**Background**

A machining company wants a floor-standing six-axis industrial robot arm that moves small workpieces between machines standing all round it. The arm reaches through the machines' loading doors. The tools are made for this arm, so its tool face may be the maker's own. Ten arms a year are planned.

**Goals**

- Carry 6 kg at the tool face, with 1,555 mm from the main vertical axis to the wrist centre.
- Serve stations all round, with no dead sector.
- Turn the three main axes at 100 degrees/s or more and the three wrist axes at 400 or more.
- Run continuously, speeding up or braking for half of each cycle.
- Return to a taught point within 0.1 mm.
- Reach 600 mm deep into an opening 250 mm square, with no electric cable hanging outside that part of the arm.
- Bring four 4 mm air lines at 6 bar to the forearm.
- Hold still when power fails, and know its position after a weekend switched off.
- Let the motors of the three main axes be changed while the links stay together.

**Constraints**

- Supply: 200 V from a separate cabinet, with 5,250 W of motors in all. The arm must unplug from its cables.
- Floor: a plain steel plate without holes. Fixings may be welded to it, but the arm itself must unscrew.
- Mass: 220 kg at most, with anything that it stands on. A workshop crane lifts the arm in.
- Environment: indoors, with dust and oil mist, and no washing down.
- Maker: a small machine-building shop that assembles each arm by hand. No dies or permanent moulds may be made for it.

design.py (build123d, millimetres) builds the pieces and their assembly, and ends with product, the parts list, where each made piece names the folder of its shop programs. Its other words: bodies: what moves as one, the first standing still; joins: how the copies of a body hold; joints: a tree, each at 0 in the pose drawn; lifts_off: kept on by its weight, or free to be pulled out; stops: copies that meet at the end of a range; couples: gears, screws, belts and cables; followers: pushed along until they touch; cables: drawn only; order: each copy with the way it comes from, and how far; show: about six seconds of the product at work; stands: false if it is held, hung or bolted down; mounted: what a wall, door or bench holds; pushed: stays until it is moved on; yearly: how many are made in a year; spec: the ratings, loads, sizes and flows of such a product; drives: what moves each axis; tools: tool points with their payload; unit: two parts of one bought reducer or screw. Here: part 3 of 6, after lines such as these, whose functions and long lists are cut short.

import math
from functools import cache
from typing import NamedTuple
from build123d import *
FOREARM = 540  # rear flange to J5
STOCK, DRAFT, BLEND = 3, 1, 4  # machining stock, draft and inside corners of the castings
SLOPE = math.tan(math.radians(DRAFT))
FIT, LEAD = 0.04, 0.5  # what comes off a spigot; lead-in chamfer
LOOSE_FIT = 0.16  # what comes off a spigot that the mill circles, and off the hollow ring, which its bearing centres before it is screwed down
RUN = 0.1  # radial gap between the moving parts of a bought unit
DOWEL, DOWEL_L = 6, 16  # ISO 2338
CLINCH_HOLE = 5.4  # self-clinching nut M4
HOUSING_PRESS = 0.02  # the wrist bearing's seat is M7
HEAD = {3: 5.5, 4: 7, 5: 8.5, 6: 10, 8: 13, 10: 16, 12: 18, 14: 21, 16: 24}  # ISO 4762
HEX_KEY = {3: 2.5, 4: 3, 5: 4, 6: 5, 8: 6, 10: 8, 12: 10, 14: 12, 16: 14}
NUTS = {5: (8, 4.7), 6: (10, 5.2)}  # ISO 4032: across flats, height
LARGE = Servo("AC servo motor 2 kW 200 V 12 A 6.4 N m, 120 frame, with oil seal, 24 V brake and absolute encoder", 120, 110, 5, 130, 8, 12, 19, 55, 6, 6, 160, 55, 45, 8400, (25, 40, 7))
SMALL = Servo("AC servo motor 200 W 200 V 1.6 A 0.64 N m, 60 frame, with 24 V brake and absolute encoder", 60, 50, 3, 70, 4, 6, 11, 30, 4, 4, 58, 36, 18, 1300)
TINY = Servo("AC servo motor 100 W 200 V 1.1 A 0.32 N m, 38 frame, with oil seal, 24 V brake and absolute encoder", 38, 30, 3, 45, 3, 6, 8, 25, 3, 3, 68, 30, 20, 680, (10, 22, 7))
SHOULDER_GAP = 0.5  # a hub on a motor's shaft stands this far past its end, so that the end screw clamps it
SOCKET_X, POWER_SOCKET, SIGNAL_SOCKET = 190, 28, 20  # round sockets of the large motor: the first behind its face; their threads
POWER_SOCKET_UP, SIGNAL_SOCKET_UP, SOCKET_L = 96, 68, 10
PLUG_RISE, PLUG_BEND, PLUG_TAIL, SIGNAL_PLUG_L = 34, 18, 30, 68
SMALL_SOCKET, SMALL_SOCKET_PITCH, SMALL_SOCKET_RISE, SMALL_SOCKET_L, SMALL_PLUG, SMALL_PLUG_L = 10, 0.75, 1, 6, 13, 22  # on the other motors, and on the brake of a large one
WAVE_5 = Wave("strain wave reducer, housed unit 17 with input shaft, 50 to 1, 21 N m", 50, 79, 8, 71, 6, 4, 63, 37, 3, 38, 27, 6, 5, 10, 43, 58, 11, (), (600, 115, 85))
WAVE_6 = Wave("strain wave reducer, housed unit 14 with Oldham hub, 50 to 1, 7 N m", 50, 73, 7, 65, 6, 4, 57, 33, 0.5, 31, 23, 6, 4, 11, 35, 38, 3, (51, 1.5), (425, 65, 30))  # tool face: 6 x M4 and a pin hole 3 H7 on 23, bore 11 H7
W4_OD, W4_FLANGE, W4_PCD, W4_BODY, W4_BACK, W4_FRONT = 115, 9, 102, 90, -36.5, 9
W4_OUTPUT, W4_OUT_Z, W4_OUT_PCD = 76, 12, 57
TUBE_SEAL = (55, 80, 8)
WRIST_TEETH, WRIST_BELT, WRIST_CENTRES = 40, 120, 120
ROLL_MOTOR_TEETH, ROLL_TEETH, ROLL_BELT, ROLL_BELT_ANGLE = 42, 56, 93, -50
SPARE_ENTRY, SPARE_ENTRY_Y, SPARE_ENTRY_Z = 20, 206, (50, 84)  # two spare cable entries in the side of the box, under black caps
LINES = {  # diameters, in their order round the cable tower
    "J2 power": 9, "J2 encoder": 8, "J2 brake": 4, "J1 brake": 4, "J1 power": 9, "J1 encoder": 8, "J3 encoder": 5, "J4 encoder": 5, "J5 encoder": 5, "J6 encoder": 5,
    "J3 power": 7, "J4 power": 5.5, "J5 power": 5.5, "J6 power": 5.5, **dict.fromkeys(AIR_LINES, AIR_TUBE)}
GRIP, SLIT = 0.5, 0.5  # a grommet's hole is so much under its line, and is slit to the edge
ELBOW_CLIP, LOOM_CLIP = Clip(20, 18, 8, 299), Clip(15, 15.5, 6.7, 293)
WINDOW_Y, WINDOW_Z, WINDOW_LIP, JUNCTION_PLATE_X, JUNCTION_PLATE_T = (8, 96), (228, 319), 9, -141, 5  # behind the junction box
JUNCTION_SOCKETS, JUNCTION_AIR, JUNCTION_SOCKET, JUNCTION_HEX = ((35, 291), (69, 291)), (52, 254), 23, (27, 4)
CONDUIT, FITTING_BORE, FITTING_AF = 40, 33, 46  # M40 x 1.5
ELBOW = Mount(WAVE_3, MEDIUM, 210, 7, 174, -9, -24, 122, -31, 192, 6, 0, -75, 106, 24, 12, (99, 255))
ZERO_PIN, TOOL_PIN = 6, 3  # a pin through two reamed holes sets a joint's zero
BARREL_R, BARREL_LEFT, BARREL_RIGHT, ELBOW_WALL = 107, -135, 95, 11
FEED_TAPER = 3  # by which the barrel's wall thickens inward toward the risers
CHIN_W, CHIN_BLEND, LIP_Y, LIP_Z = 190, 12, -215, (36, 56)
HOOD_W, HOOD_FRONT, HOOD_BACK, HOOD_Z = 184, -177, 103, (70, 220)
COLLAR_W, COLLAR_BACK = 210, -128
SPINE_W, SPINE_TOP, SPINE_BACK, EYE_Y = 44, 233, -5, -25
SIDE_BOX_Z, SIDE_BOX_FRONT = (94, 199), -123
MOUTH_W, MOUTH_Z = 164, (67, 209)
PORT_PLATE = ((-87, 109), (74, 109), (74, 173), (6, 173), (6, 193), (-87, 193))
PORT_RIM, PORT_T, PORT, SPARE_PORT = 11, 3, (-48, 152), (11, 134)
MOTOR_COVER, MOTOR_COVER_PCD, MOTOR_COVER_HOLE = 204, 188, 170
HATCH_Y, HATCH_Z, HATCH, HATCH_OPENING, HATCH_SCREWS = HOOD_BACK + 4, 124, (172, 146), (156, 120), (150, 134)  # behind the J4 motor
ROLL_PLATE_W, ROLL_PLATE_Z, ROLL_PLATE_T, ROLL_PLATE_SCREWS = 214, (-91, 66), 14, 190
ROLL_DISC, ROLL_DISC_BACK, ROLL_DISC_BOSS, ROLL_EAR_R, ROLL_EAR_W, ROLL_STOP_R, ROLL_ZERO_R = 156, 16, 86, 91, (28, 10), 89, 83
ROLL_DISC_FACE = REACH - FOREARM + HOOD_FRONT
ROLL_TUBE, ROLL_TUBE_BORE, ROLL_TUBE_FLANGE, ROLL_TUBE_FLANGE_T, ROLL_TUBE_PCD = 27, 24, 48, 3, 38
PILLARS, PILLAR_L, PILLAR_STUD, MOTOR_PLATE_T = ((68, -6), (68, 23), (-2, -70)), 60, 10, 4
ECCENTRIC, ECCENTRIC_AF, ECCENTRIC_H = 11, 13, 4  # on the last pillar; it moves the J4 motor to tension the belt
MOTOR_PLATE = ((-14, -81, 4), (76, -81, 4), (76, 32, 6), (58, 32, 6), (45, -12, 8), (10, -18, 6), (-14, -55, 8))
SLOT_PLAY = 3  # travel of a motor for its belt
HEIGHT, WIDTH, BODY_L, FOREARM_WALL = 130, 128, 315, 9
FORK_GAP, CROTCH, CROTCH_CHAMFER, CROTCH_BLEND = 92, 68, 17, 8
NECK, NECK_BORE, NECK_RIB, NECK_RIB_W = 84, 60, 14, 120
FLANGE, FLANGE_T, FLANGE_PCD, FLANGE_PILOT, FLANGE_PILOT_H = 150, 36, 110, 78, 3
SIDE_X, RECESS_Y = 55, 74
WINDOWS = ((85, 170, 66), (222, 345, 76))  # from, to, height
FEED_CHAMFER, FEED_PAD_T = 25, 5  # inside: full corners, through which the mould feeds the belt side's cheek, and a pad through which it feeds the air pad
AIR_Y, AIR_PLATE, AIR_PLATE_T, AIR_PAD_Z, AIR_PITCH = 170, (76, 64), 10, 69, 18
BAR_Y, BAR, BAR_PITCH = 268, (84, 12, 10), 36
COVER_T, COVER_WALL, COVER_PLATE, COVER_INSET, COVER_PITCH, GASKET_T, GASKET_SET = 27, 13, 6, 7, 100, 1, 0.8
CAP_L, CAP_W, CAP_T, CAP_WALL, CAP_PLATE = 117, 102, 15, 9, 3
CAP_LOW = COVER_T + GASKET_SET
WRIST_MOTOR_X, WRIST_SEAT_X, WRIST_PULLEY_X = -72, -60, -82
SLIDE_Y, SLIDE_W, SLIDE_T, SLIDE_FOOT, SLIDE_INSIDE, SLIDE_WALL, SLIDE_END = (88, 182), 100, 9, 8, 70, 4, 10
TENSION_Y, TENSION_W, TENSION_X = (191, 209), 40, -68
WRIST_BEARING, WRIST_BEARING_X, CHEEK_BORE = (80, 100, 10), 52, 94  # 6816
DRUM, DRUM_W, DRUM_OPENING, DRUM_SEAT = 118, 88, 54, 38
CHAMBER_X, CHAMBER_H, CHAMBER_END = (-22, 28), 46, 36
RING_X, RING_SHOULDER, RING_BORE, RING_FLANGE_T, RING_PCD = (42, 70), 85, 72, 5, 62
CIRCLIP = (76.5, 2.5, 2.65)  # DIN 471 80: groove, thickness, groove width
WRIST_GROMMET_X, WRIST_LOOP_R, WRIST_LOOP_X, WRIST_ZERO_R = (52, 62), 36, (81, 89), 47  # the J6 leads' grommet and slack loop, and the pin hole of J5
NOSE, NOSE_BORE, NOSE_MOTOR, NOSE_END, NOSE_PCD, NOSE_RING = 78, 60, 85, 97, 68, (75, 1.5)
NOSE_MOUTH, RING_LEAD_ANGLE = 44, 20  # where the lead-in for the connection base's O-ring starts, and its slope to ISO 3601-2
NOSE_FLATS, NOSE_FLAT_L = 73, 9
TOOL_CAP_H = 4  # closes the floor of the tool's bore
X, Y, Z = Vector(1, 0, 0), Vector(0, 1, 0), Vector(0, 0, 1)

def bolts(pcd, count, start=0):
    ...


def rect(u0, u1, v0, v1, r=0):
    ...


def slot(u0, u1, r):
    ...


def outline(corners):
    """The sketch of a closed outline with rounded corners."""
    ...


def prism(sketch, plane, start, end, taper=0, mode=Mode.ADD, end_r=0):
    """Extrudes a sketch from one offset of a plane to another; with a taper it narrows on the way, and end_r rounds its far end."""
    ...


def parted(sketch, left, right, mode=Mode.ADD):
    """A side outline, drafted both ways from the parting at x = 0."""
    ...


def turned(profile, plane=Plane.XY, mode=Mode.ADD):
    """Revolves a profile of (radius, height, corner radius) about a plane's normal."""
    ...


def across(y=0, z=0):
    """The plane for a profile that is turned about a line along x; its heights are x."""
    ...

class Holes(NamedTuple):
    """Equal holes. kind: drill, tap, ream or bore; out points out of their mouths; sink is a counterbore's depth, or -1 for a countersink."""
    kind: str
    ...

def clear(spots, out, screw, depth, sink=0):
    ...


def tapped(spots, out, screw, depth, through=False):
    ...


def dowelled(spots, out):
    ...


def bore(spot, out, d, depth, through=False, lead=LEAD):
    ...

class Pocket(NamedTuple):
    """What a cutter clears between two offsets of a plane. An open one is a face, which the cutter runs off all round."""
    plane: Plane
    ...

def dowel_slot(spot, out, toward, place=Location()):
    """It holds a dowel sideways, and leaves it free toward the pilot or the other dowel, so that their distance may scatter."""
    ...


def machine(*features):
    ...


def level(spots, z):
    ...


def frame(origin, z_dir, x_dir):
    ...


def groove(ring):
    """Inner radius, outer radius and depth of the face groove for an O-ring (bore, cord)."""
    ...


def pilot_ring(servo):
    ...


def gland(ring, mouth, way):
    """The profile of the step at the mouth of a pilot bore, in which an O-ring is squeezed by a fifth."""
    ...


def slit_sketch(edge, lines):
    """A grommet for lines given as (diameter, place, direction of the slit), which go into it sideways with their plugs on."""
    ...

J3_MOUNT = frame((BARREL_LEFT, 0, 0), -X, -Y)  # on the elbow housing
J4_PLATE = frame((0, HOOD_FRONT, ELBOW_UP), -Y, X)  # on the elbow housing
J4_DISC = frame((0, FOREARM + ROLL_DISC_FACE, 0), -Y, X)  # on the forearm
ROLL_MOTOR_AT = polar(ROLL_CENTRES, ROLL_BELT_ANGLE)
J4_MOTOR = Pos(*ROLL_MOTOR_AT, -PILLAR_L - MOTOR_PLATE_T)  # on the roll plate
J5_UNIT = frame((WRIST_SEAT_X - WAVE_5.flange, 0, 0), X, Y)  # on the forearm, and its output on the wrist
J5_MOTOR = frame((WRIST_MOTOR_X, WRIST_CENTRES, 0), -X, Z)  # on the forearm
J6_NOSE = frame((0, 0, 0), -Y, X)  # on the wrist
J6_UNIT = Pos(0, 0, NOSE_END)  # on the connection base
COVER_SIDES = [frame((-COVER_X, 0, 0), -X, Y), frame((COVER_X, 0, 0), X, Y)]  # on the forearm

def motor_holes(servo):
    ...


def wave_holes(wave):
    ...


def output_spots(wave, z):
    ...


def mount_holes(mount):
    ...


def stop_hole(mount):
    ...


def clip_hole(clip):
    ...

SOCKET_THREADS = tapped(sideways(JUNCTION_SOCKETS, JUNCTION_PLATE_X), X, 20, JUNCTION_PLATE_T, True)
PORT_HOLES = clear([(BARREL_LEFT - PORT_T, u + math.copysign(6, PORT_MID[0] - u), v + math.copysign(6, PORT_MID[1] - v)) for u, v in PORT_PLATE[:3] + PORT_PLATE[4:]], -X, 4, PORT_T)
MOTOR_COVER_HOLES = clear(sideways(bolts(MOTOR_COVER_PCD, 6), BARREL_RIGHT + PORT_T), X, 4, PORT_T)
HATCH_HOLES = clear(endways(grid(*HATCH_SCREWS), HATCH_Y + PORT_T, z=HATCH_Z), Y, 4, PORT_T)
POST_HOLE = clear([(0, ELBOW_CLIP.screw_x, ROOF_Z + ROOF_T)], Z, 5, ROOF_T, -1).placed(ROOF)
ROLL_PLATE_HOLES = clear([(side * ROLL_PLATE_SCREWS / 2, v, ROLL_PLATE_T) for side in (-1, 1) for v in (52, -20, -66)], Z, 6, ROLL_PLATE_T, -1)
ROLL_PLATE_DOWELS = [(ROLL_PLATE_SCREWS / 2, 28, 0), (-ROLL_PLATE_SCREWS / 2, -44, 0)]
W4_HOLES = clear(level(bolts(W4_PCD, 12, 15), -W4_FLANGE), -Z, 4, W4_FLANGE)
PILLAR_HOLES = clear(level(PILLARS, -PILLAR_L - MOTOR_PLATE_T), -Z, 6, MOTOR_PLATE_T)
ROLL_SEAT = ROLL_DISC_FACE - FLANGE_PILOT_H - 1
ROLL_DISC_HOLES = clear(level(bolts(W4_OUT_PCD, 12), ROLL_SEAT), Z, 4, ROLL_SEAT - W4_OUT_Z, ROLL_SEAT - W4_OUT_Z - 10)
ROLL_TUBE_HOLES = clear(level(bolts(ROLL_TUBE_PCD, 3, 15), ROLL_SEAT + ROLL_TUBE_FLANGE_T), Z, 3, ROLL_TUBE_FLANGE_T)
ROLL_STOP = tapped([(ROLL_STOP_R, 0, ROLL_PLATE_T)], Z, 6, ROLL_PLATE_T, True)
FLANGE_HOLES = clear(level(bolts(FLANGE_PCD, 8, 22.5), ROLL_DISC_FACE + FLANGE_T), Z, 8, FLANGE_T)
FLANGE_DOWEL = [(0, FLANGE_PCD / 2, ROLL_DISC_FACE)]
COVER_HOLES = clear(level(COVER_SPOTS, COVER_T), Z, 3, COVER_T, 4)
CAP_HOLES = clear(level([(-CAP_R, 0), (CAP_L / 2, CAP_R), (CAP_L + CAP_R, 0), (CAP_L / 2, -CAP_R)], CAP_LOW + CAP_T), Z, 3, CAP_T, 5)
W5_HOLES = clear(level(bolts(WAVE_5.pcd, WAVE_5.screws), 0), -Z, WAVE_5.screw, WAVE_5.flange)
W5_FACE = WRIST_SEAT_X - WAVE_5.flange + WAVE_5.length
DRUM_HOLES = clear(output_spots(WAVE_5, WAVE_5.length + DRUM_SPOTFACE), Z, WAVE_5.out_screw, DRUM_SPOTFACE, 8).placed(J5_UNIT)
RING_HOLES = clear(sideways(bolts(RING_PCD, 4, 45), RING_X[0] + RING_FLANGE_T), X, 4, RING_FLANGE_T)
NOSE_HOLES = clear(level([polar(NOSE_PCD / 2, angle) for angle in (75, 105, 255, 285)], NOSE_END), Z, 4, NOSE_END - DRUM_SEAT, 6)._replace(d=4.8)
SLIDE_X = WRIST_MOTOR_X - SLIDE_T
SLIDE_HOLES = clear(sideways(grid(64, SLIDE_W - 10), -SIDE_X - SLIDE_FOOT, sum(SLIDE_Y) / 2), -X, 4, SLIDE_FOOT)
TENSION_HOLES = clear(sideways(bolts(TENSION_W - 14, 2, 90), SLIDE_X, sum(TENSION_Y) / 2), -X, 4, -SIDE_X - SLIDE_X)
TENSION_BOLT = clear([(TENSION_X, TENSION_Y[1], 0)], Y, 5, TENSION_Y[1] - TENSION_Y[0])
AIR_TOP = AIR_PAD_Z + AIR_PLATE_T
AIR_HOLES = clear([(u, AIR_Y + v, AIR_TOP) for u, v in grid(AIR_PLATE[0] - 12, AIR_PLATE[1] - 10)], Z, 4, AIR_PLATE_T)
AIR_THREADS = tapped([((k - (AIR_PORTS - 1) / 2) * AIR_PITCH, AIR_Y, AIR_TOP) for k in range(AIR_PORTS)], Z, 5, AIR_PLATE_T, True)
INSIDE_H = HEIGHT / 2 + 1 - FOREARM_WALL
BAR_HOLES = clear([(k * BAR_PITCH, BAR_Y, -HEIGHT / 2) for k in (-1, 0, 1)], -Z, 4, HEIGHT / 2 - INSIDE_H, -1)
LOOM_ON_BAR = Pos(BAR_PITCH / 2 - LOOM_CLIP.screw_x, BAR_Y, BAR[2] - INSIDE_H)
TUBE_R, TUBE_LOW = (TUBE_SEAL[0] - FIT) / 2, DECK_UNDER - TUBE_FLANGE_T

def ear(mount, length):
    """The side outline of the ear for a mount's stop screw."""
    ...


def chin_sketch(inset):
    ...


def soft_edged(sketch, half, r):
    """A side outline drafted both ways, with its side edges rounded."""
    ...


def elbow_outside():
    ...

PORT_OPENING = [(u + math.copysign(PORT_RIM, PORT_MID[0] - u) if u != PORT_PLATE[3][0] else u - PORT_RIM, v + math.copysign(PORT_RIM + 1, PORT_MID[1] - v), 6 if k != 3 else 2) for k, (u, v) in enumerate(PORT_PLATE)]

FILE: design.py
def elbow_room():
    """The core, with its prints through the five openings."""
    half, inner, seat = MOUTH_W / 2, BARREL_R - ELBOW_WALL - 2, ELBOW.cup / 2 - STOCK
    with BuildPart() as room:
        turned([(0, BARREL_LEFT - 35), (seat - 1, BARREL_LEFT - 35), (seat, BARREL_LEFT - STOCK), (seat, BARREL_LEFT + 30), (inner - FEED_TAPER, BARREL_LEFT + 42, 6), (inner, half - 2, 6),
                (MOTOR_COVER_HOLE / 2, half - 2, 2), (MOTOR_COVER_HOLE / 2 - 1.5, BARREL_RIGHT + 35), (0, BARREL_RIGHT + 35)], across())
        add(soft_edged(outline([(HOOD_FRONT - 60, MOUTH_Z[0], 6), (HOOD_BACK - ELBOW_WALL, MOUTH_Z[0] - 1, 6), (HOOD_BACK - ELBOW_WALL, MOUTH_Z[1], 20), (HOOD_FRONT - 60, MOUTH_Z[1], 6)]), half + 0.5, 3))
        parted(chin_sketch(ELBOW_WALL), 1 - half, half - 1)
        add(soft_edged(outline(rect(HOOD_BACK - 30, HATCH_Y + 40, HATCH_Z - HATCH_OPENING[1] / 2, HATCH_Z + HATCH_OPENING[1] / 2, 10)), HATCH_OPENING[0] / 2, 6))
        prism(outline(rect(SIDE_BOX_FRONT + 10, HOOD_BACK - ELBOW_WALL - 3, SIDE_BOX_Z[0] + 16, SIDE_BOX_Z[1] - ELBOW_WALL - 1, 8)), Plane.YZ, 0, BARREL_LEFT + ELBOW_WALL + 3, end_r=BLEND)
        prism(outline(PORT_OPENING), Plane.YZ, BARREL_LEFT + ELBOW_WALL + 4, BARREL_LEFT - 35, DRAFT)
    return room.part


def elbow_casting():
    with BuildPart() as housing:
        add(elbow_outside())
        prism(ear(ELBOW, 4), Plane.YZ, BARREL_LEFT - STOCK, BARREL_LEFT + 30)
        add(elbow_room(), mode=Mode.SUBTRACT)
    return housing.part


ELBOW_WORK = {
    "Left face": Pocket(Plane.YZ, rect(SIDE_BOX_FRONT - 6, BARREL_R, -BARREL_R - 12, SIDE_BOX_Z[1]), BARREL_LEFT - STOCK, BARREL_LEFT, True),
    "Mount bore": bore((BARREL_LEFT, 0, 0), -X, ELBOW.cup, 36, True, 1),
    "Mount threads": mount_holes(ELBOW).placed(J3_MOUNT).tapped(15),
    "Stop thread": stop_hole(ELBOW).placed(J3_MOUNT).tapped(21),
    "Port threads": PORT_HOLES.tapped(9),
    "Cover face": Pocket(Plane.YZ, slot(0, 0, BARREL_R), BARREL_RIGHT + STOCK, BARREL_RIGHT),
    "Cover threads": MOTOR_COVER_HOLES.tapped(9),
    "Plate face": Pocket(Plane.XZ, rect(-COLLAR_W / 2 - 14, COLLAR_W / 2 + 14, LIP_Z[1] + 1.5, SPINE_TOP + 16, 10), -HOOD_FRONT + STOCK + 1, -HOOD_FRONT),
    "Plate threads": ROLL_PLATE_HOLES.placed(J4_PLATE).tapped(14),
    "Plate dowels": dowelled(ROLL_PLATE_DOWELS, Z).placed(J4_PLATE),
    "Hatch face": Pocket(Plane.XZ, rect(-HATCH[0] / 2 - 8, HATCH[0] / 2 + 8, HATCH_Z - HATCH[1] / 2 - 9, HATCH_Z + HATCH[1] / 2 + 9, 10), -HATCH_Y - STOCK, -HATCH_Y),
    "Hatch threads": HATCH_HOLES.tapped(9),
    "Post screw": POST_HOLE,
    "Spine": Pocket(Plane.XY, rect(-SPINE_W / 2, SPINE_W / 2, HOOD_FRONT - 5, SPINE_BACK), SPINE_TOP + STOCK, SPINE_TOP, True),
    "Eye thread": tapped([(0, EYE_Y, SPINE_TOP)], Z, 8, 15),
}


def make_elbow_housing():
    with BuildPart() as housing:
        add(elbow_casting())
        machine(*ELBOW_WORK.values())
    return housing.part


PORT_EDGE = [(u, v, 3) for u, v in PORT_PLATE]
SPARE_HOLE = clear([(BARREL_LEFT - PORT_T, *SPARE_PORT)], -X, 6, PORT_T)
PORT_BORE = bore((BARREL_LEFT - PORT_T, *PORT), -X, CONDUIT + 0.5, PORT_T, True, 0)


def make_conduit_plate():
    with BuildPart() as plate:
        prism(outline(PORT_EDGE), Plane.YZ, BARREL_LEFT, BARREL_LEFT - PORT_T)
        machine(PORT_BORE, PORT_HOLES, SPARE_HOLE)
    return plate.part


def make_motor_cover():
    with BuildPart() as cover:
        with BuildSketch(Plane.YZ.offset(BARREL_RIGHT)):
            Circle(MOTOR_COVER / 2)
        extrude(amount=PORT_T)
        machine(MOTOR_COVER_HOLES)
    return cover.part


HATCH_EDGE = rect(-HATCH[0] / 2, HATCH[0] / 2, HATCH_Z - HATCH[1] / 2, HATCH_Z + HATCH[1] / 2, 4)


def make_belt_hatch():
    """A straight driver reaches the three screws of the J4 motor's plate and its eccentric through the opening, and motor and plate pass it together."""
    with BuildPart() as hatch:
        prism(outline(HATCH_EDGE), Plane.XZ, -HATCH_Y, -HATCH_Y - PORT_T)
        machine(HATCH_HOLES)
    return hatch.part


ROLL_PLATE_EDGE = rect(-ROLL_PLATE_W / 2, ROLL_PLATE_W / 2, *ROLL_PLATE_Z, 6)
ROLL_PLATE_WORK = {
    "Reducer bore": bore((0, 0, 0), -Z, W4_BODY, ROLL_PLATE_T, True),
    "Reducer threads": W4_HOLES.tapped(9),
    "Pillar threads": PILLAR_HOLES.tapped(ROLL_PLATE_T, PILLAR_L, True),
    "Dowel": dowelled(ROLL_PLATE_DOWELS[:1], -Z),
    "Dowel slot": dowel_slot(ROLL_PLATE_DOWELS[1], -Z, ROLL_PLATE_DOWELS[0]),
    "Screws": ROLL_PLATE_HOLES,
    "Stop thread": ROLL_STOP,
    "Zero hole": Holes("ream", [(-ROLL_ZERO_R, 0, ROLL_PLATE_T)], Z, ZERO_PIN, 9),
}


def make_roll_plate():
    with BuildPart() as plate:
        prism(outline(ROLL_PLATE_EDGE), Plane.XY, 0, ROLL_PLATE_T)
        machine(*ROLL_PLATE_WORK.values())
    return plate.part


MOTOR_PLATE_THREADS = motor_holes(SMALL).placed(J4_MOTOR).tapped(MOTOR_PLATE_T, through=True)


def roll_motor_sketch():
    with BuildSketch() as sketch:
        add(outline(MOTOR_PLATE))
        with Locations(ROLL_MOTOR_AT):
            Circle(SMALL.pilot / 2 + 0.2, mode=Mode.SUBTRACT)
        with Locations(*PILLARS[:2]):
            SlotCenterToCenter(SLOT_PLAY, PILLAR_HOLES.d, rotation=ROLL_BELT_ANGLE, mode=Mode.SUBTRACT)
        with Locations(PILLARS[2]):
            SlotCenterToCenter(SLOT_PLAY + 1, ECCENTRIC + 0.2, rotation=ROLL_BELT_ANGLE + 90, mode=Mode.SUBTRACT)
    return sketch.sketch


def make_roll_motor_plate():
    with BuildPart() as plate:
        extrude(Plane.XY.offset(-PILLAR_L) * roll_motor_sketch(), MOTOR_PLATE_T, dir=-Z)
        machine(MOTOR_PLATE_THREADS)
    return plate.part


def roll_disc_edge():
    with BuildSketch() as edge:
        Circle(ROLL_DISC / 2)
        root, tip = (w / 2 for w in ROLL_EAR_W)
        add(outline([(3 - ROLL_DISC / 2, root), (-ROLL_EAR_R, tip, 3), (-ROLL_EAR_R, -tip, 3), (3 - ROLL_DISC / 2, -root)]))
        fillet([v for v in edge.vertices() if v.X < 0 and abs(v.center().length - ROLL_DISC / 2) < 0.01], 7)
    return edge.sketch


ROLL_EAR_TOP, ROLL_BOSS_Z = ROLL_DISC_BACK + 14, W4_OUT_Z - 2.5
ROLL_DISC_WORK = {
    "Flange pilot": bore((0, 0, ROLL_DISC_FACE), Z, FLANGE_PILOT, ROLL_DISC_FACE - ROLL_SEAT),
    "Tube bore": bore((0, 0, ROLL_SEAT), Z, ROLL_TUBE, ROLL_SEAT - ROLL_BOSS_Z, True),
    "Reducer screws": ROLL_DISC_HOLES,
    "Tube threads": ROLL_TUBE_HOLES.tapped(7),
    "Flange threads": FLANGE_HOLES.tapped(17),
    "Dowel": dowelled(FLANGE_DOWEL, Z),
    "Zero hole": Holes("ream", [(-ROLL_ZERO_R, 0, ROLL_EAR_TOP)], Z, ZERO_PIN, ROLL_EAR_TOP - ROLL_DISC_BACK, True),
    "Reducer pilot": bore((0, 0, ROLL_BOSS_Z), -Z, W4_OUTPUT, W4_OUT_Z - ROLL_BOSS_Z),
}


def make_roll_disc():
    with BuildPart() as disc:
        prism(roll_disc_edge(), Plane.XY, ROLL_DISC_BACK, ROLL_EAR_TOP)
        turned([(0, ROLL_BOSS_Z), (ROLL_DISC_BOSS / 2, ROLL_BOSS_Z), (ROLL_DISC_BOSS / 2, ROLL_DISC_BACK), (ROLL_DISC / 2, ROLL_DISC_BACK), (ROLL_DISC / 2, ROLL_DISC_FACE), (0, ROLL_DISC_FACE)])
        machine(*ROLL_DISC_WORK.values())
    return disc.part


ROLL_TUBE_R, ROLL_TUBE_END, ROLL_TUBE_TOP = (ROLL_TUBE - 2 * FIT) / 2, -PILLAR_L + 2, ROLL_SEAT + ROLL_TUBE_FLANGE_T
ROLL_TUBE_OUTSIDE = [(ROLL_TUBE_R - LEAD, ROLL_TUBE_END), (ROLL_TUBE_R, ROLL_TUBE_END + LEAD), (ROLL_TUBE_R, ROLL_SEAT), (ROLL_TUBE_FLANGE / 2, ROLL_SEAT), (ROLL_TUBE_FLANGE / 2, ROLL_TUBE_TOP)]


def make_roll_tube():
    with BuildPart() as tube:
        r = ROLL_TUBE_BORE / 2
        turned([*ROLL_TUBE_OUTSIDE, (r + LEAD, ROLL_TUBE_TOP), (r, ROLL_TUBE_TOP - LEAD), (r, ROLL_TUBE_END + LEAD), (r + LEAD, ROLL_TUBE_END)])
        machine(ROLL_TUBE_HOLES)
    return tube.part

# ---------------------------------------------------------------- Forearm
def forearm_outside():
    side, r, rib = WIDTH / 2 + STOCK, HEIGHT / 2 + 1, NECK_RIB / 2
    with BuildPart() as forearm:
        parted(outline(slot(0, BODY_L, r)), -side, side)
        with BuildSketch() as neck:
            Circle(NECK / 2)
            add(outline([(NECK_RIB_W / 2, -rib, 2), (NECK_RIB_W / 2, rib, 2), (0, rib + 2), (-NECK_RIB_W / 2, rib, 2), (-NECK_RIB_W / 2, -rib, 2), (0, -rib - 2)]))
            add(outline([(rib, r - 0.8, 2), (0, r - 0.5), (-rib, r - 0.8, 2), (-rib, 0.8 - r, 2), (0, 0.5 - r), (rib, 0.8 - r, 2)]))
            fillet([v for v in neck.vertices() if abs(v.center().length - NECK / 2) < 0.01], 4)
        prism(neck.sketch, Plane.XZ, -BODY_L, -FOREARM + FLANGE_T)
        with BuildPart():  # the flange, its rear stock drafted
            end = FOREARM + FLANGE_PILOT_H + STOCK
            with BuildSketch(Plane.XZ.offset(FLANGE_T - FOREARM)):
                Circle(FLANGE / 2)
            extrude(amount=FOREARM - FLANGE_T - end)
            prism(outline([(0, end), (-FLANGE, end - FLANGE * SLOPE), (-FLANGE, end + 5), (FLANGE, end + 5), (FLANGE, end - FLANGE * SLOPE)]), Plane.XY, -FLANGE, FLANGE, mode=Mode.SUBTRACT)
        front = next(face for face in forearm.faces().filter_by(Axis.Y) if abs(face.center().Y - FOREARM + FLANGE_T) < 1e-3)
        fillet(front.inner_wires()[0].edges(), BLEND / 2)
        parted(outline(rect(AIR_Y - AIR_PLATE[1] / 2 - 2, AIR_Y + AIR_PLATE[1] / 2 + 2, r - 5, AIR_PAD_Z + STOCK, 2)), -AIR_PLATE[0] / 2 - 2, AIR_PLATE[0] / 2 + 2)
    return forearm.part


def forearm_room():
    """The core of the motor chamber and the neck, with its prints through the side windows."""
    inner, start = SIDE_X - FOREARM_WALL, CROTCH + FOREARM_WALL + 1
    with BuildPart() as room:
        side = [(start, FEED_CHAMFER - INSIDE_H, 4), (start + FEED_CHAMFER, -INSIDE_H, 4), (BODY_L + INSIDE_H, -INSIDE_H, INSIDE_H)]
        prism(outline(side + [(y, -z, r) for y, z, r in side[::-1]]), Plane.YZ, -inner, inner)
        fillet([edge for face in room.faces().filter_by(Axis.X) for edge in face.edges()], 3)
        prism(outline(rect(AIR_Y - AIR_PLATE[1] / 2, AIR_Y + AIR_PLATE[1] / 2, INSIDE_H - FEED_PAD_T, HEIGHT / 2, 4)), Plane.YZ, inner, AIR_PLATE[0] / 2 - 2, mode=Mode.SUBTRACT)
        with BuildSketch(Plane.XZ.offset(-BODY_L)):
            Circle(NECK_BORE / 2)
        extrude(amount=BODY_L - FOREARM - 45)
        for y0, y1, high in WINDOWS:
            parted(outline(rect(y0 - 1, y1 + 1, -high / 2 - 1, high / 2 + 1, 8)), -WIDTH / 2 - 30, WIDTH / 2 + 30)
    return room.part


def fork_room():
    """The core between the cheeks, with a print through each."""
    r, past = HEIGHT / 2, 25
    with BuildPart() as room:
        side = [(-r - past, -r - past), (CROTCH + CROTCH_CHAMFER + past, -r - past), (CROTCH + 1, CROTCH_CHAMFER - r + 1, CROTCH_BLEND + 4)]
        parted(outline(side + [(p[0], -p[1], *p[2:]) for p in side[::-1]]), -FORK_GAP / 2, FORK_GAP / 2)
        fillet([edge for face in room.faces().filter_by(Axis.X) for edge in face.edges() if edge.bounding_box().min.Y > HEIGHT / 3], CROTCH_BLEND)
        for way, d in ((-1, WAVE_5.body), (1, CHEEK_BORE)):
            turned([(0, 0), (d / 2 - STOCK + 1, 0), (d / 2 - STOCK - 1, way * (WIDTH / 2 + 30)), (0, way * (WIDTH / 2 + 30))], across())
    return room.part


def forearm_casting():
    with BuildPart() as forearm:
        add(forearm_outside())
        add([forearm_room(), fork_room()], mode=Mode.SUBTRACT)
    return forearm.part


SIDE_RECESS = [(RECESS_Y, COVER_WALL - HEIGHT / 2, 10), *slot(0, BODY_L, HEIGHT / 2 - COVER_WALL)[1:3], (RECESS_Y, HEIGHT / 2 - COVER_WALL, 10)]
FOREARM_WORK = {
    **{f"{name} face": Pocket(Plane.YZ, rect(-HEIGHT / 2 - 2, BODY_L + HEIGHT / 2 + 2, -HEIGHT / 2 - 2, HEIGHT / 2 + 2), way * (WIDTH / 2 + STOCK), way * WIDTH / 2, True) for name, way in (("Belt side", -1), ("Cable side", 1))},
    **{f"{name} recess": Pocket(Plane.YZ, SIDE_RECESS, way * WIDTH / 2, way * SIDE_X) for name, way in (("Belt side", -1), ("Cable side", 1))},
    **{f"{name} threads": COVER_HOLES.placed(place).tapped(8, GASKET_SET) for name, place in zip(("Belt side", "Cable side"), COVER_SIDES)},
    "Reducer seat": bore((-WIDTH / 2, 0, 0), -X, WAVE_5.od + 1, WIDTH / 2 + WRIST_SEAT_X, lead=0),
    "Reducer bore": bore((WRIST_SEAT_X, 0, 0), -X, WAVE_5.body, -WRIST_SEAT_X - FORK_GAP / 2, True),
    "Reducer threads": W5_HOLES.placed(J5_UNIT).tapped(-WRIST_SEAT_X - FORK_GAP / 2, through=True),
    "Slide threads": SLIDE_HOLES.tapped(FOREARM_WALL, through=True),
    "Block threads": TENSION_HOLES.tapped(FOREARM_WALL, through=True),
    "Zero hole": Holes("ream", [(-WIDTH / 2, 0, WRIST_ZERO_R)], -X, ZERO_PIN, (WIDTH - FORK_GAP) / 2, True),
    "Bearing seat": bore((WIDTH / 2, 0, 0), X, WRIST_BEARING[1] - HOUSING_PRESS, WIDTH / 2 - WRIST_BEARING_X),
    "Ring opening": bore((WRIST_BEARING_X, 0, 0), X, CHEEK_BORE, WRIST_BEARING_X - FORK_GAP / 2, True, 0),
    "Pilot face": Pocket(Plane.XZ, slot(0, 0, FLANGE / 2 + 2), -FOREARM - FLANGE_PILOT_H - STOCK, -FOREARM - FLANGE_PILOT_H, True),
    "Flange screws": FLANGE_HOLES._replace(spots=level(bolts(FLANGE_PCD, 8, 22.5), ROLL_DISC_FACE), out=-Z).placed(J4_DISC),
    "Flange dowel": dowelled(FLANGE_DOWEL, -Z).placed(J4_DISC),
    "Air pad": Pocket(Plane.XY, rect(-AIR_PLATE[0] / 2 - 3, AIR_PLATE[0] / 2 + 3, AIR_Y - AIR_PLATE[1] / 2 - 3, AIR_Y + AIR_PLATE[1] / 2 + 3), AIR_PAD_Z + STOCK, AIR_PAD_Z, True),
    "Air window": Pocket(Plane.XY, rect(-AIR_PLATE[0] / 2 + 3, AIR_PLATE[0] / 2 - 3, AIR_Y - 12, AIR_Y + 12, 7), AIR_PAD_Z, INSIDE_H - 1),
    "Air threads": AIR_HOLES.tapped(AIR_PAD_Z - INSIDE_H, through=True),
    "Bar screws": BAR_HOLES,
}


def make_forearm():
    with BuildPart() as forearm:
        add(forearm_casting())
        turned(rect((FLANGE_PILOT - LOOSE_FIT) / 2, FLANGE, FOREARM, FOREARM + 10), Plane((0, 0, 0), z_dir=Y), Mode.SUBTRACT)  # the flange's face round its pilot
        machine(*FOREARM_WORK.values())
    return forearm.part


COVER_EDGE, COVER_HOLLOW = slot(0, BODY_L, HEIGHT / 2), slot(0, BODY_L, HEIGHT / 2 - COVER_WALL)
CAP_EDGE, CAP_HOLLOW = slot(0, CAP_L, CAP_W / 2), slot(0, CAP_L, CAP_W / 2 - CAP_WALL)
COVER_WORK = {
    "Hollow": Pocket(Plane.XY, COVER_HOLLOW, 0, COVER_T - COVER_PLATE),
    "Opening": Pocket(Plane.XY, CAP_HOLLOW, COVER_T - COVER_PLATE, COVER_T + 0.5),
    "Screws": COVER_HOLES,
    "Cap threads": CAP_HOLES.tapped(COVER_PLATE, GASKET_SET, True),
}
CAP_WORK = {"Hollow": Pocket(Plane.XY, CAP_HOLLOW, CAP_LOW, CAP_LOW + CAP_T - CAP_PLATE), "Screws": CAP_HOLES}
COVER_CHAMFER = 0.5


@cache
def make_long_cover():
    with BuildPart() as cover:
        prism(outline(COVER_EDGE), Plane.XY, 0, COVER_T)
        chamfer(cover.faces().sort_by(Axis.Z)[-1].edges(), COVER_CHAMFER)
        machine(*COVER_WORK.values())
    return cover.part


@cache
def make_raised_cover():
    with BuildPart() as cover:
        prism(outline(CAP_EDGE), Plane.XY, CAP_LOW, CAP_LOW + CAP_T)
        chamfer(cover.faces().sort_by(Axis.Z)[-1].edges(), COVER_CHAMFER)
        machine(*CAP_WORK.values())
    return cover.part


def gasket_sketch(edge, hollow, holes):
    with BuildSketch() as sketch:
        add(outline(edge))
        add(outline(hollow), mode=Mode.SUBTRACT)
        with Locations(*[spot[:2] for spot in holes.spots]):
            Circle(holes.d / 2, mode=Mode.SUBTRACT)
    return sketch.sketch


@cache
def make_cover_gasket():
    with BuildPart() as gasket:
        extrude(gasket_sketch(COVER_EDGE, COVER_HOLLOW, COVER_HOLES), GASKET_T, dir=-Z)
    return gasket.part


@cache
def make_cap_gasket():
    with BuildPart() as gasket:
        extrude(gasket_sketch(CAP_EDGE, CAP_HOLLOW, CAP_HOLES), GASKET_T, dir=Z)
    return gasket.part


SLIDE_EDGE = rect(*SLIDE_Y, -SLIDE_W / 2, SLIDE_W / 2, 3)
SLIDE_WORK = {
    "Motor hollow": Pocket(Plane.YZ, rect(SLIDE_Y[0] - 10, SLIDE_Y[1] - SLIDE_END, -SLIDE_INSIDE / 2, SLIDE_INSIDE / 2, 7), -SIDE_X, WRIST_MOTOR_X),
    "Motor pilot": bore((WRIST_MOTOR_X, WRIST_CENTRES, 0), X, SMALL.pilot, SLIDE_T, True),
    "Motor threads": motor_holes(SMALL).placed(J5_MOTOR).tapped(SLIDE_T, through=True),
    **{f"Slot {k + 1}": Pocket(Plane.YZ, rect(y - (SLIDE_HOLES.d + SLOT_PLAY) / 2, y + (SLIDE_HOLES.d + SLOT_PLAY) / 2, z - SLIDE_HOLES.d / 2, z + SLIDE_HOLES.d / 2, SLIDE_HOLES.d / 2), -SIDE_X, x - 0.5)
       for k, (x, y, z) in enumerate(SLIDE_HOLES.spots)},
    **{f"Foot {k + 1}": Pocket(Plane.YZ, rect(SLIDE_Y[0] - 9, SLIDE_Y[1] + 9, *sorted((side * (SLIDE_INSIDE / 2 + SLIDE_WALL), side * (SLIDE_W / 2 + 9))), 8), SLIDE_X, -SIDE_X - SLIDE_FOOT) for k, side in enumerate((-1, 1))},
    "Bolt thread": TENSION_BOLT.tapped(SLIDE_END, TENSION_Y[0] - SLIDE_Y[1], True),
}


def make_sliding_plate():
    with BuildPart() as plate:
        prism(outline(SLIDE_EDGE), Plane.YZ, -SIDE_X, SLIDE_X)
        machine(*SLIDE_WORK.values())
    return plate.part


TENSION_EDGE = rect(*TENSION_Y, -TENSION_W / 2, TENSION_W / 2, 2)


def make_tension_block():
    with BuildPart() as block:
        prism(outline(TENSION_EDGE), Plane.YZ, -SIDE_X, SLIDE_X)
        machine(TENSION_HOLES, TENSION_BOLT)
    return block.part


AIR_EDGE = rect(-AIR_PLATE[0] / 2, AIR_PLATE[0] / 2, AIR_Y - AIR_PLATE[1] / 2, AIR_Y + AIR_PLATE[1] / 2, 3)


def make_fitting_plate():
    with BuildPart() as plate:
        prism(outline(AIR_EDGE), Plane.XY, AIR_PAD_Z, AIR_TOP)
        machine(AIR_HOLES, AIR_THREADS)
    return plate.part


BAR_EDGE = rect(-BAR[0] / 2, BAR[0] / 2, BAR_Y - BAR[1] / 2, BAR_Y + BAR[1] / 2, 2)
BAR_THREADS = {"Screw threads": tapped([(k * BAR_PITCH, BAR_Y, BAR[2] - INSIDE_H) for k in (-1, 0, 1)], Z, 4, BAR[2], True),
               "Clip thread": clip_hole(LOOM_CLIP).placed(LOOM_ON_BAR).tapped(BAR[2], through=True)}


def make_cable_bar():
    with BuildPart() as bar:
        prism(outline(BAR_EDGE), Plane.XY, -INSIDE_H, BAR[2] - INSIDE_H)
        machine(*BAR_THREADS.values())
    return bar.part


# ---------------------------------------------------------------- Wrist
def drum_reducer_side():
    clearing, pilot, step = WAVE_5.body / 2 + 1, WAVE_5.output / 2, W5_FACE - WAVE_5.proud + 1
    return [(clearing + LEAD, -DRUM_W / 2), (clearing, LEAD - DRUM_W / 2), (clearing, step), (pilot + LEAD, step), (pilot, step + LEAD), (pilot, W5_FACE)]


DRUM_RING_SIDE = [(RING_SHOULDER / 2 + LEAD, DRUM_W / 2), (RING_SHOULDER / 2, DRUM_W / 2 - LEAD), (RING_SHOULDER / 2, RING_X[0])]
NOSE_LEAD_IN = [(NOSE / 2 + LEAD, NOSE_MOUTH), (NOSE / 2, NOSE_MOUTH - LEAD / math.tan(math.radians(RING_LEAD_ANGLE)))]  # its edges are rounded in polishing
DRUM_WORK = {
    "Nose mouth": bore((0, -DRUM / 2, 0), -Y, NOSE + 2 * LEAD, DRUM / 2 - NOSE_MOUTH, lead=0),
    "Nose seat": bore((0, -NOSE_MOUTH, 0), -Y, NOSE, NOSE_MOUTH - DRUM_SEAT, lead=0),
    "Motor chamber": Pocket(Plane.XZ, rect(*CHAMBER_X, -CHAMBER_H / 2, CHAMBER_H / 2, 10.5), DRUM_SEAT, -CHAMBER_END),
    "Nose threads": NOSE_HOLES.placed(J6_NOSE).tapped(8),
    "Cable opening": bore((RING_X[0], 0, 0), X, DRUM_OPENING, RING_X[0] - CHAMBER_X[1] + 10, lead=0),
    "Ring threads": RING_HOLES.tapped(9),
    "Reducer screws": DRUM_HOLES,
    "Zero hole": Holes("ream", [(-DRUM_W / 2, 0, WRIST_ZERO_R)], -X, ZERO_PIN, 9),
}


def make_wrist_drum():
    with BuildPart() as drum:
        turned([(0, W5_FACE), *drum_reducer_side()[::-1], (DRUM / 2 - 1, -DRUM_W / 2), (DRUM / 2, 1 - DRUM_W / 2), (DRUM / 2, DRUM_W / 2 - 1), (DRUM / 2 - 1, DRUM_W / 2), *DRUM_RING_SIDE, (0, RING_X[0])], across())
        machine(*DRUM_WORK.values())
        turned([(0, NOSE_MOUTH), *NOSE_LEAD_IN, (0, NOSE_LEAD_IN[1][1])], Plane(J6_NOSE), Mode.SUBTRACT)
    return drum.part


RING_SEAT, RING_GROOVE = WRIST_BEARING[0] / 2 + 0.005, WRIST_BEARING_X + WRIST_BEARING[2]  # k5
RING_SPIGOT = (RING_SHOULDER - LOOSE_FIT) / 2
RING_OUTSIDE = [(RING_SEAT - LEAD, RING_X[1]), (RING_SEAT, RING_X[1] - LEAD), (RING_SEAT, WRIST_BEARING_X), (RING_SPIGOT, WRIST_BEARING_X), (RING_SPIGOT, RING_X[0])]
RING_INSIDE = [(RING_BORE / 2 + 1, RING_X[1]), (RING_BORE / 2, RING_X[1] - 1), (RING_BORE / 2, RING_X[0] + RING_FLANGE_T), (DRUM_OPENING / 2, RING_X[0] + RING_FLANGE_T), (DRUM_OPENING / 2, RING_X[0])]


def make_hollow_ring():
    with BuildPart() as ring:
        turned(RING_OUTSIDE + RING_INSIDE[::-1], across())
        turned(rect(CIRCLIP[0] / 2, RING_SEAT + 1, RING_GROOVE, RING_GROOVE + CIRCLIP[2]), across(), Mode.SUBTRACT)
        machine(RING_HOLES)
    return ring.part


def wrist_grommet_sketch():
    """Its holes lie in line with the J6 motor's two sockets."""
    offsets = [-NOSE_MOTOR - socket.position.Z for socket in small_sockets(TINY)]
    return slit_sketch(slot(0, 0, (RING_BORE + GRIP) / 2), [(LINES[f"J6 {kind}"], (y, 0), angle) for kind, y, angle in zip(("power", "encoder"), offsets, (180, 0))])


def make_wrist_grommet():
    """Squeezed into the hollow ring, it holds the J6 leads to the wrist, so that their loop and not their plugs takes the turn of J5."""
    with BuildPart() as grommet:
        prism(wrist_grommet_sketch(), Plane.YZ, *WRIST_GROMMET_X)
    return grommet.part


NOSE_R = (NOSE - FIT) / 2
NOSE_OUTSIDE = [(NOSE_R - LEAD, DRUM_SEAT), (NOSE_R, DRUM_SEAT + LEAD), (NOSE_R, NOSE_END - LEAD), (NOSE_R - LEAD, NOSE_END)]
NOSE_GROOVE = (NOSE / 2 - 0.8 * NOSE_RING[1], DRUM_SEAT + 2, DRUM_SEAT + 4)
NOSE_MOTOR_SIDE = [(NOSE_BORE / 2 + LEAD, DRUM_SEAT), (NOSE_BORE / 2, DRUM_SEAT + LEAD), (NOSE_BORE / 2, NOSE_MOTOR), *gland(pilot_ring(TINY), NOSE_MOTOR, 1), (TINY.pilot / 2, NOSE_END)]
NOSE_WORK = {
    "Reducer pilot": bore((0, 0, NOSE_END), Z, WAVE_6.spigot, WAVE_6.spigot_h + 1),
    "Reducer threads": wave_holes(WAVE_6).placed(J6_UNIT).tapped(9),
    "Motor threads": tapped(level(bolts(TINY.pcd, 4, 45), NOSE_END), Z, TINY.screw, NOSE_END - NOSE_MOTOR, True),
    "Drum screws": NOSE_HOLES,
    **{f"Flat {k + 1}": Pocket(Plane.XY, rect(*sorted((side * NOSE_FLATS / 2, side * (NOSE_FLATS / 2 + 14))), -24, 24, 6), NOSE_END, NOSE_END - NOSE_FLAT_L) for k, side in enumerate((-1, 1))},
}


def make_connection_base():
    with BuildPart() as nose:
        turned(NOSE_OUTSIDE + NOSE_MOTOR_SIDE[::-1])
        turned(rect(NOSE_GROOVE[0], NOSE, *NOSE_GROOVE[1:]), mode=Mode.SUBTRACT)
        machine(*NOSE_WORK.values())
    return nose.part


# ---------------------------------------------------------------- Bought: screws, pins and seals
def hexagon(across_flats, start, end, mode=Mode.ADD):
    with BuildSketch() as sketch:
        RegularPolygon(across_flats / 2, 6, major_radius=False)
    prism(sketch.sketch, Plane.XY, start, end, mode=mode)


@cache
def make_screw(standard, d, length):
    r, tip = d / 2, min(0.12 * d, 0.6)
    head, top, key = {
        "ISO4762": ([(r, 0), (HEAD[d] / 2, 0), (HEAD[d] / 2, 0.9 * d), (HEAD[d] / 2 - 0.09 * d, d)], d, HEX_KEY[d]),
        "ISO7380": ([(r, 0), (0.95 * d, 0), (0.95 * d, 0.4 * d, 0.35 * d), (0.39 * d, 0.55 * d)], 0.55 * d, 0.625 * d),
        "ISO10642": ([(r, -0.62 * d), (1.12 * d, 0)], 0, 0.625 * d),
    }[standard]
    with BuildPart() as screw:
        turned([(0, -length), (r - tip, -length), (r, tip - length), *head, (0, top)])
        hexagon(key, top, top - 0.5 * d, Mode.SUBTRACT)
    return screw.part


@cache
def make_sleeve(bore_d, outside, length):
    """A washer, a spacer or a standoff."""
    with BuildPart() as sleeve:
        turned(rect(bore_d / 2, outside / 2, 0, length))
    return sleeve.part


@cache
def make_clinch_nut():
    with BuildPart() as nut:
        turned([(2, -0.9), (CLINCH_HOLE / 2, -0.9), (CLINCH_HOLE / 2, 0), (3.95, 0), (3.95, 2), (2, 2)])
    return nut.part


def make_tool_cap():
    r = WAVE_6.bore / 2
    with BuildPart() as cap:
        turned([(0, TOOL_CAP_H - 1), (r - 1.2, TOOL_CAP_H - 1), (r - 1.2, 0), (r - 0.4, 0), (r, 0.4), (r, TOOL_CAP_H), (0, TOOL_CAP_H)])
    return cap.part


@cache
def make_dowel():
    r, end = DOWEL / 2, DOWEL / 10
    with BuildPart() as dowel:
        turned([(0, 0), (r - end, 0), (r, end), (r, DOWEL_L - end), (r - end, DOWEL_L), (0, DOWEL_L)])
    return dowel.part


@cache
def make_o_ring(ring):
    with BuildPart() as o_ring:
        Torus(sum(ring) / 2, ring[1] / 2)
    return o_ring.part


def lip_seal(r, size):
    """Its spring side, toward the grease, is up."""
    outer, w = size[1] / 2, size[2]
    with BuildPart() as seal:
        turned([(r + 1.8, 0), (outer - 0.8, 0), (outer, 0.8), (outer, w - 0.8), (outer - 0.8, w), (outer - 2.5, w), (outer - 2.5, 2.2), (r + 2.8, 2.2), (r + 2.8, w - 0.4), (r + 1.8, w - 0.4), (r, w - 2.2), (r + 1.6, 2.2)])
    return seal.part


def make_shaft_seal():
    return lip_seal(TUBE_R, TUBE_SEAL)


@cache
def make_motor_seal(servo):
    return lip_seal(servo.seal[0] / 2, servo.seal)


@cache
def make_entry_cap():
    r = SPARE_ENTRY / 2
    with BuildPart() as cap:
        turned([(0, 0), (r - 1.2, 0), (r - 1.2, -8), (r - 0.4, -8), (r + 0.1, -6), (r + 0.1, 0), (r + 2.5, 0), (r + 2.5, 2, 1.5), (0, 2)])
    return cap.part


def make_pin_plug():
    r = ZERO_PIN / 2
    with BuildPart() as plug:
        turned([(0, 0), (r - 0.8, 0), (r - 0.8, -6), (r - 0.4, -6), (r + 0.03, -5), (r + 0.03, 0), (r + 1.5, 0), (r + 1.5, 1.5), (0, 1.5)])
    return plug.part


@cache
def make_standoff(d, length, stud=0):
    """A hexagon with a thread in each end, or with a stud at its foot."""
    with BuildPart() as standoff:
        hexagon(NUTS[d][0], 0, length)
        machine(*standoff_threads(d, length, stud))
        if stud:
            turned([(0, -stud), (d / 2 - LEAD, -stud), (d / 2, LEAD - stud), (d / 2, 0), (0, 0)])
    return standoff.part


def standoff_threads(d, length, stud=0):
    return [tapped([(0, 0, z)], out, d, 2 * d + 2) for z, out in ((length, Z), (0, -Z))[:1 if stud else 2]]


def make_eccentric():
    """A bush under a screw's head, bored off centre by half the slots' play."""
    with BuildPart() as bush:
        hexagon(ECCENTRIC_AF, 0, ECCENTRIC_H)
        turned(rect(0, ECCENTRIC / 2, 0.5 - MOTOR_PLATE_T, 0))
        machine(Holes("drill", [(-SLOT_PLAY / 2, 0, ECCENTRIC_H)], Z, 6.1, ECCENTRIC_H + MOTOR_PLATE_T, True))
    return bush.part


def bearing_ring(size, inner, outer):
    """One ring of a ball bearing (bore, outside, width), between two radii."""
    pitch_r, ball = (size[0] + size[1]) / 4, (size[1] - size[0]) / 4
    with BuildPart() as ring:
        with BuildSketch(Plane.XZ) as section:
            with Locations(((inner + outer) / 2, size[2] / 2)):
                Rectangle(outer - inner, size[2])
            chamfer(section.vertices(), 0.4)
            with Locations((pitch_r, size[2] / 2)):
                Circle(0.52 * ball, mode=Mode.SUBTRACT)
        revolve(axis=Axis.Z)
    return ring.part


def make_outer_ring(size):
    return bearing_ring(size, 0.325 * size[1] + 0.175 * size[0], size[1] / 2)


def make_inner_ring(size):
    return bearing_ring(size, size[0] / 2, 0.175 * size[1] + 0.325 * size[0])


def make_balls(size):
    pitch_r, ball = (size[0] + size[1]) / 4, (size[1] - size[0]) / 4
    with BuildPart() as balls:
        turned(rect(pitch_r - 0.17 * ball, pitch_r + 0.17 * ball, size[2] / 2 - 0.2 * ball, size[2] / 2 + 0.6 * ball))
        with Locations((0, 0, size[2] / 2)), PolarLocations(pitch_r, 24):
            Sphere(ball / 2)
    return balls.part


def make_circlip():
    r, wide, lug, gap, hole = CIRCLIP[0] / 2, 7.4, 8.6, 9.3, 3
    with BuildPart() as circlip:
        with BuildSketch():
            with Locations((0, 0.2 * wide)):
                Circle(r + 0.8 * wide)
            with Locations((0, -r)):
                Rectangle(gap + 4 * hole, 3 * lug)
            Circle(r + lug, mode=Mode.INTERSECT)
            Circle(r, mode=Mode.SUBTRACT)
            with Locations((0, -r)):
                Rectangle(gap, 3 * lug, mode=Mode.SUBTRACT)
            with Locations(*[(side * (gap / 2 + hole), -r - 5) for side in (-1, 1)]):
                Circle(hole / 2, mode=Mode.SUBTRACT)
        extrude(amount=CIRCLIP[1])
    return circlip.part


EYES = {8: (13, 20, 20, 36), 12: (20.5, 30, 30, 54)}  # DIN 580: thread's length, collar, and the ring inside and outside


@cache
def make_eye_bolt(d):
    length, collar, inside, outside = EYES[d]
    with BuildPart() as eye:
        turned([(0, -length), (0.4 * d, -length), (d / 2, 0.1 * d - length), (d / 2, 0), (collar / 2, 0), (collar / 2, 0.15 * collar), (collar / 4, 0.35 * collar), (0, 0.35 * collar)])
        with Locations(Pos(0, 0, outside / 2) * Rot(0, 90, 0)):
            Torus((outside + inside) / 4, (outside - inside) / 4)
    return eye.part


@cache
def make_grease_nipple():
    with BuildPart() as nipple:
        turned([(0.8, -5.5), (3, -5.5), (3, 0), (2.4, 5), (2.4, 6), (3.25, 8, 1), (2, 10.5), (0.8, 10.5)])
        hexagon(7, 0, 3)
    return nipple.part


# ---------------------------------------------------------------- Bought: servo motors
def servo_length(servo):
    return servo.stator + servo.brake + servo.encoder


def servo_section(servo):
    """The case, with a notch along each corner for a screw and its driver."""
    half, notch = servo.frame / 2, servo.pcd / math.sqrt(8) - HEAD[servo.screw] / 2 - 0.5
    quarter = [(half, notch, servo.frame / 24), (notch, notch, HEAD[servo.screw] / 2), (notch, half, servo.frame / 24)]
    return outline([(a * u + b * v, a * v - b * u, r) for a, b in ((1, 0), (0, -1), (-1, 0), (0, 1)) for u, v, r in quarter])


def rotor_profile(servo, gap=0):
    """From the shaft's shoulder back: journal, magnets, brake disc and encoder disc."""
    journal, end = (servo.seal[0] / 2 if servo.seal else servo.shaft / 2 + servo.frame / 40) + gap, -servo_length(servo)
    discs = ((0.25, -servo.flange - 8, 8 - servo.stator), (0.28, -servo.stator - 8, -servo.stator - 12), (0.25, end + 10, end + 8))
    steps = [corner for size, top, low in discs for corner in ((journal, top + gap), (size * servo.frame + gap, top + gap), (size * servo.frame + gap, low - gap), (journal, low - gap))]
    return [(0, servo.pilot_h + SHOULDER_GAP), (journal, servo.pilot_h + SHOULDER_GAP), *steps, (journal, end + 4 - gap), (0, end + 4 - gap)]


def round_socket(z, up):
    return frame((0, up, z), Y, X)


def small_sockets(servo):
    """For the power lead, with the brake's pair, and for the encoder lead."""
    return [round_socket(z, servo.frame / 2 + SMALL_SOCKET_RISE) for z in (-servo.stator - servo.brake / 2, -servo.stator - servo.brake - 7)]


def small_socket(place):
    turned([(0, -8), (SMALL_PLUG / 2, -8), (SMALL_PLUG / 2, 0), (SMALL_SOCKET / 2, 0), (SMALL_SOCKET / 2, SMALL_SOCKET_L), (0, SMALL_SOCKET_L)], Plane(place))


LARGE_SOCKETS = (round_socket(-SOCKET_X, POWER_SOCKET_UP), round_socket(13 - servo_length(LARGE), SIGNAL_SOCKET_UP))
BRAKE_SOCKET = Rot(0, 0, 90) * small_sockets(LARGE)[0]


def end_thread(servo):
    return tapped([(0, 0, servo.shaft_l)], Z, servo.end_screw, 2.6 * servo.end_screw)


def keyway(servo, start, end, clear_of=0.3):
    prism(outline(rect(0, servo.shaft / 2 + 0.42 * servo.key + clear_of, -servo.key / 2, servo.key / 2)), Plane.XY, start, end, mode=Mode.SUBTRACT)


def key(servo, start, end):
    """DIN 6885."""
    half = (servo.key - FIT / 2) / 2
    prism(outline(rect(-half, half, start, end, half)), Plane.YZ, 0, (servo.shaft - FIT / 2) / 2 + 0.42 * servo.key)


@cache
def make_stator(servo):
    half, pilot = servo.frame / 2, (servo.pilot - FIT) / 2
    with BuildPart() as stator:
        prism(outline(rect(-half, half, -half, half, servo.frame / 12)), Plane.XY, 0, -servo.flange)
        prism(servo_section(servo), Plane.XY, -servo.flange, -servo.stator)
        turned([(0, 0), (pilot, 0), (pilot, servo.pilot_h - 0.3), (pilot - 0.3, servo.pilot_h), (0.8 * pilot, servo.pilot_h), (0.8 * pilot, servo.pilot_h - 1), (0, servo.pilot_h - 1)])
        turned(rotor_profile(servo, RUN), mode=Mode.SUBTRACT)
        if servo.seal:
            machine(bore((0, 0, servo.pilot_h - 1), Z, *servo.seal[1:], lead=0))
        machine(motor_holes(servo))
    return stator.part


@cache
def make_rotor(servo):
    r = (servo.shaft - FIT / 2) / 2
    with BuildPart() as rotor:
        turned(rotor_profile(servo))
        turned([(0, 0), (r, 0), (r, servo.shaft_l - LEAD), (r - LEAD, servo.shaft_l), (0, servo.shaft_l)])
        key(servo, servo.pilot_h + 4, servo.shaft_l - 2)
        machine(end_thread(servo))
    return rotor.part


@cache
def make_brake(servo):
    half = servo.frame / 2
    with BuildPart() as brake:
        prism(servo_section(servo), Plane.XY, -servo.stator, -servo.stator - servo.brake)
        if servo == LARGE:
            prism(outline(rect(-28, 28, -SOCKET_X - 25, -SOCKET_X + 25, 5)), Plane.XZ, 1 - half, 3 - POWER_SOCKET_UP, 8)
            turned([(0, -4), (POWER_SOCKET / 2 + 4, -4), (POWER_SOCKET / 2 + 4, 0), (POWER_SOCKET / 2, 0), (POWER_SOCKET / 2, SOCKET_L), (0, SOCKET_L)], Plane(LARGE_SOCKETS[0]))
        small_socket(BRAKE_SOCKET if servo == LARGE else small_sockets(servo)[0])
        turned(rotor_profile(servo, RUN), mode=Mode.SUBTRACT)
    return brake.part


@cache
def make_encoder(servo):
    r, start, end = 0.45 * servo.frame, -servo.stator - servo.brake, -servo_length(servo)
    with BuildPart() as encoder:
        turned([(0, start), (r, start), (r, end, servo.frame / 20), (0, end)])
        if servo == LARGE:
            turned([(0, -20), (SIGNAL_SOCKET / 2 + 2, -20), (SIGNAL_SOCKET / 2 + 2, 0), (SIGNAL_SOCKET / 2, 0), (SIGNAL_SOCKET / 2, SOCKET_L), (0, SOCKET_L)], Plane(LARGE_SOCKETS[1]))
        else:
            small_socket(small_sockets(servo)[1])
        turned(rotor_profile(servo, RUN), mode=Mode.SUBTRACT)
    return encoder.part


def bend(outside, inside, start, radius, angle):
    """Turns a round section from +z toward +x, and gives the plane of its end."""
    with BuildSketch(Plane.XY.offset(start)) as section:
        Circle(outside / 2)
        if inside:
            Circle(inside / 2, mode=Mode.SUBTRACT)
    add(revolve(section.sketch, Axis((radius, 0, start), Y), angle, mode=Mode.PRIVATE))
    return Plane(bend_end(start, radius, angle))


def bend_end(start, radius, angle):
    return Pos(radius, 0, start) * Rot(0, angle, 0) * Pos(-radius, 0, 0)


@cache
def make_angle_plug(socket):
    r = socket / 2
    with BuildPart() as plug:
        turned([(0, SOCKET_L + 1), (r, SOCKET_L + 1), (r, 0), (r + 4, 0, 1), (r + 4, 16, 1), (r + 1, 16), (r + 1, 20), (r + 3, 20), (r + 3, 28), (r + 2, 28), (r + 2, PLUG_RISE), (0, PLUG_RISE)])
        end = bend(socket + 4, 0, PLUG_RISE, PLUG_BEND, 90)
        turned([(0, 0), (r + 2, 0), (r + 2, 8), (r - 1, 8), (r - 1, 18), (8.5, PLUG_TAIL), (0, PLUG_TAIL)], end)
    return plug.part


@cache
def make_encoder_plug():
    r = SIGNAL_SOCKET / 2
    with BuildPart() as plug:
        turned([(0, SOCKET_L + 1), (r, SOCKET_L + 1), (r, 0), (r + 4, 0, 1), (r + 4, 16, 1), (r + 2, 16), (r + 2, 38), (r + 3, 38), (r + 3, 50), (r, 50), (r - 4, SIGNAL_PLUG_L), (0, SIGNAL_PLUG_L)])
    return plug.part


@cache
def make_small_plug():
    r, outer = SMALL_SOCKET / 2, SMALL_PLUG / 2
    with BuildPart() as plug:
        turned([(0, SMALL_SOCKET_L + 1), (r, SMALL_SOCKET_L + 1), (r, 0), (outer, 0, 0.5), (outer, 9, 0.5), (outer - 1, 9), (outer - 1, 17), (outer - 2.5, SMALL_PLUG_L), (0, SMALL_PLUG_L)])
    return plug.part


@cache
def make_junction_socket():
    """It screws into the plate at z = 0."""
    (flats, high), r, tail = JUNCTION_HEX, SOCKET_THREADS.d / 2, -JUNCTION_PLATE_T - 2
    with BuildPart() as socket:
        hexagon(flats, 0, high)
        turned([(0, tail), (r, tail), (r, 0), (JUNCTION_SOCKET / 2, 0), (JUNCTION_SOCKET / 2, high + SOCKET_L), (0, high + SOCKET_L)])
    return socket.part


# ---------------------------------------------------------------- Bought: reducers
def cup_sizes(wave):
    """The flexspline's wall, and the height of its floor."""
    return max(1, round(wave.cup / 80, 1)), wave.length - 2.6 * wave.out_screw - 3


def output_threads(wave):
    return tapped(output_spots(wave, wave.length), Z, wave.out_screw, 2 * wave.out_screw + 1)


def face_groove(ring, z, way):
    inner, outer, depth = groove(ring)
    turned(rect(inner, outer, z, z + way * depth), mode=Mode.SUBTRACT)


def ring_at(ring, z, way):
    """An O-ring on the floor of its face groove."""
    return Pos(0, 0, z + way * (groove(ring)[2] - ring[1] / 2))

def make_wave_housing(wave):
    wall, floor = cup_sizes(wave)
    spigot, body, cup, top = (wave.spigot - FIT) / 2, (wave.body - FIT) / 2, wave.cup / 2 + RUN, wave.length - wave.proud
    rear = [(cup, -wave.spigot_h)] if wave.ring else [(cup, -3), (SMALL.shaft / 2 + RUN, -3), (SMALL.shaft / 2 + RUN, -wave.spigot_h)]
    with BuildPart() as housing:
        turned([*rear, (spigot - LEAD, -wave.spigot_h), (spigot, LEAD - wave.spigot_h), (spigot, 0), (wave.od / 2, 0), (wave.od / 2, wave.flange), (body, wave.flange), (body, top - LEAD), (body - LEAD, top),
                (wave.output / 2 + RUN, top), (wave.output / 2 + RUN, floor + wall + RUN), (cup, floor + wall + RUN)])
        if wave.ring:
            face_groove(wave.ring, 0, 1)
        machine(wave_holes(wave))
    return housing.part
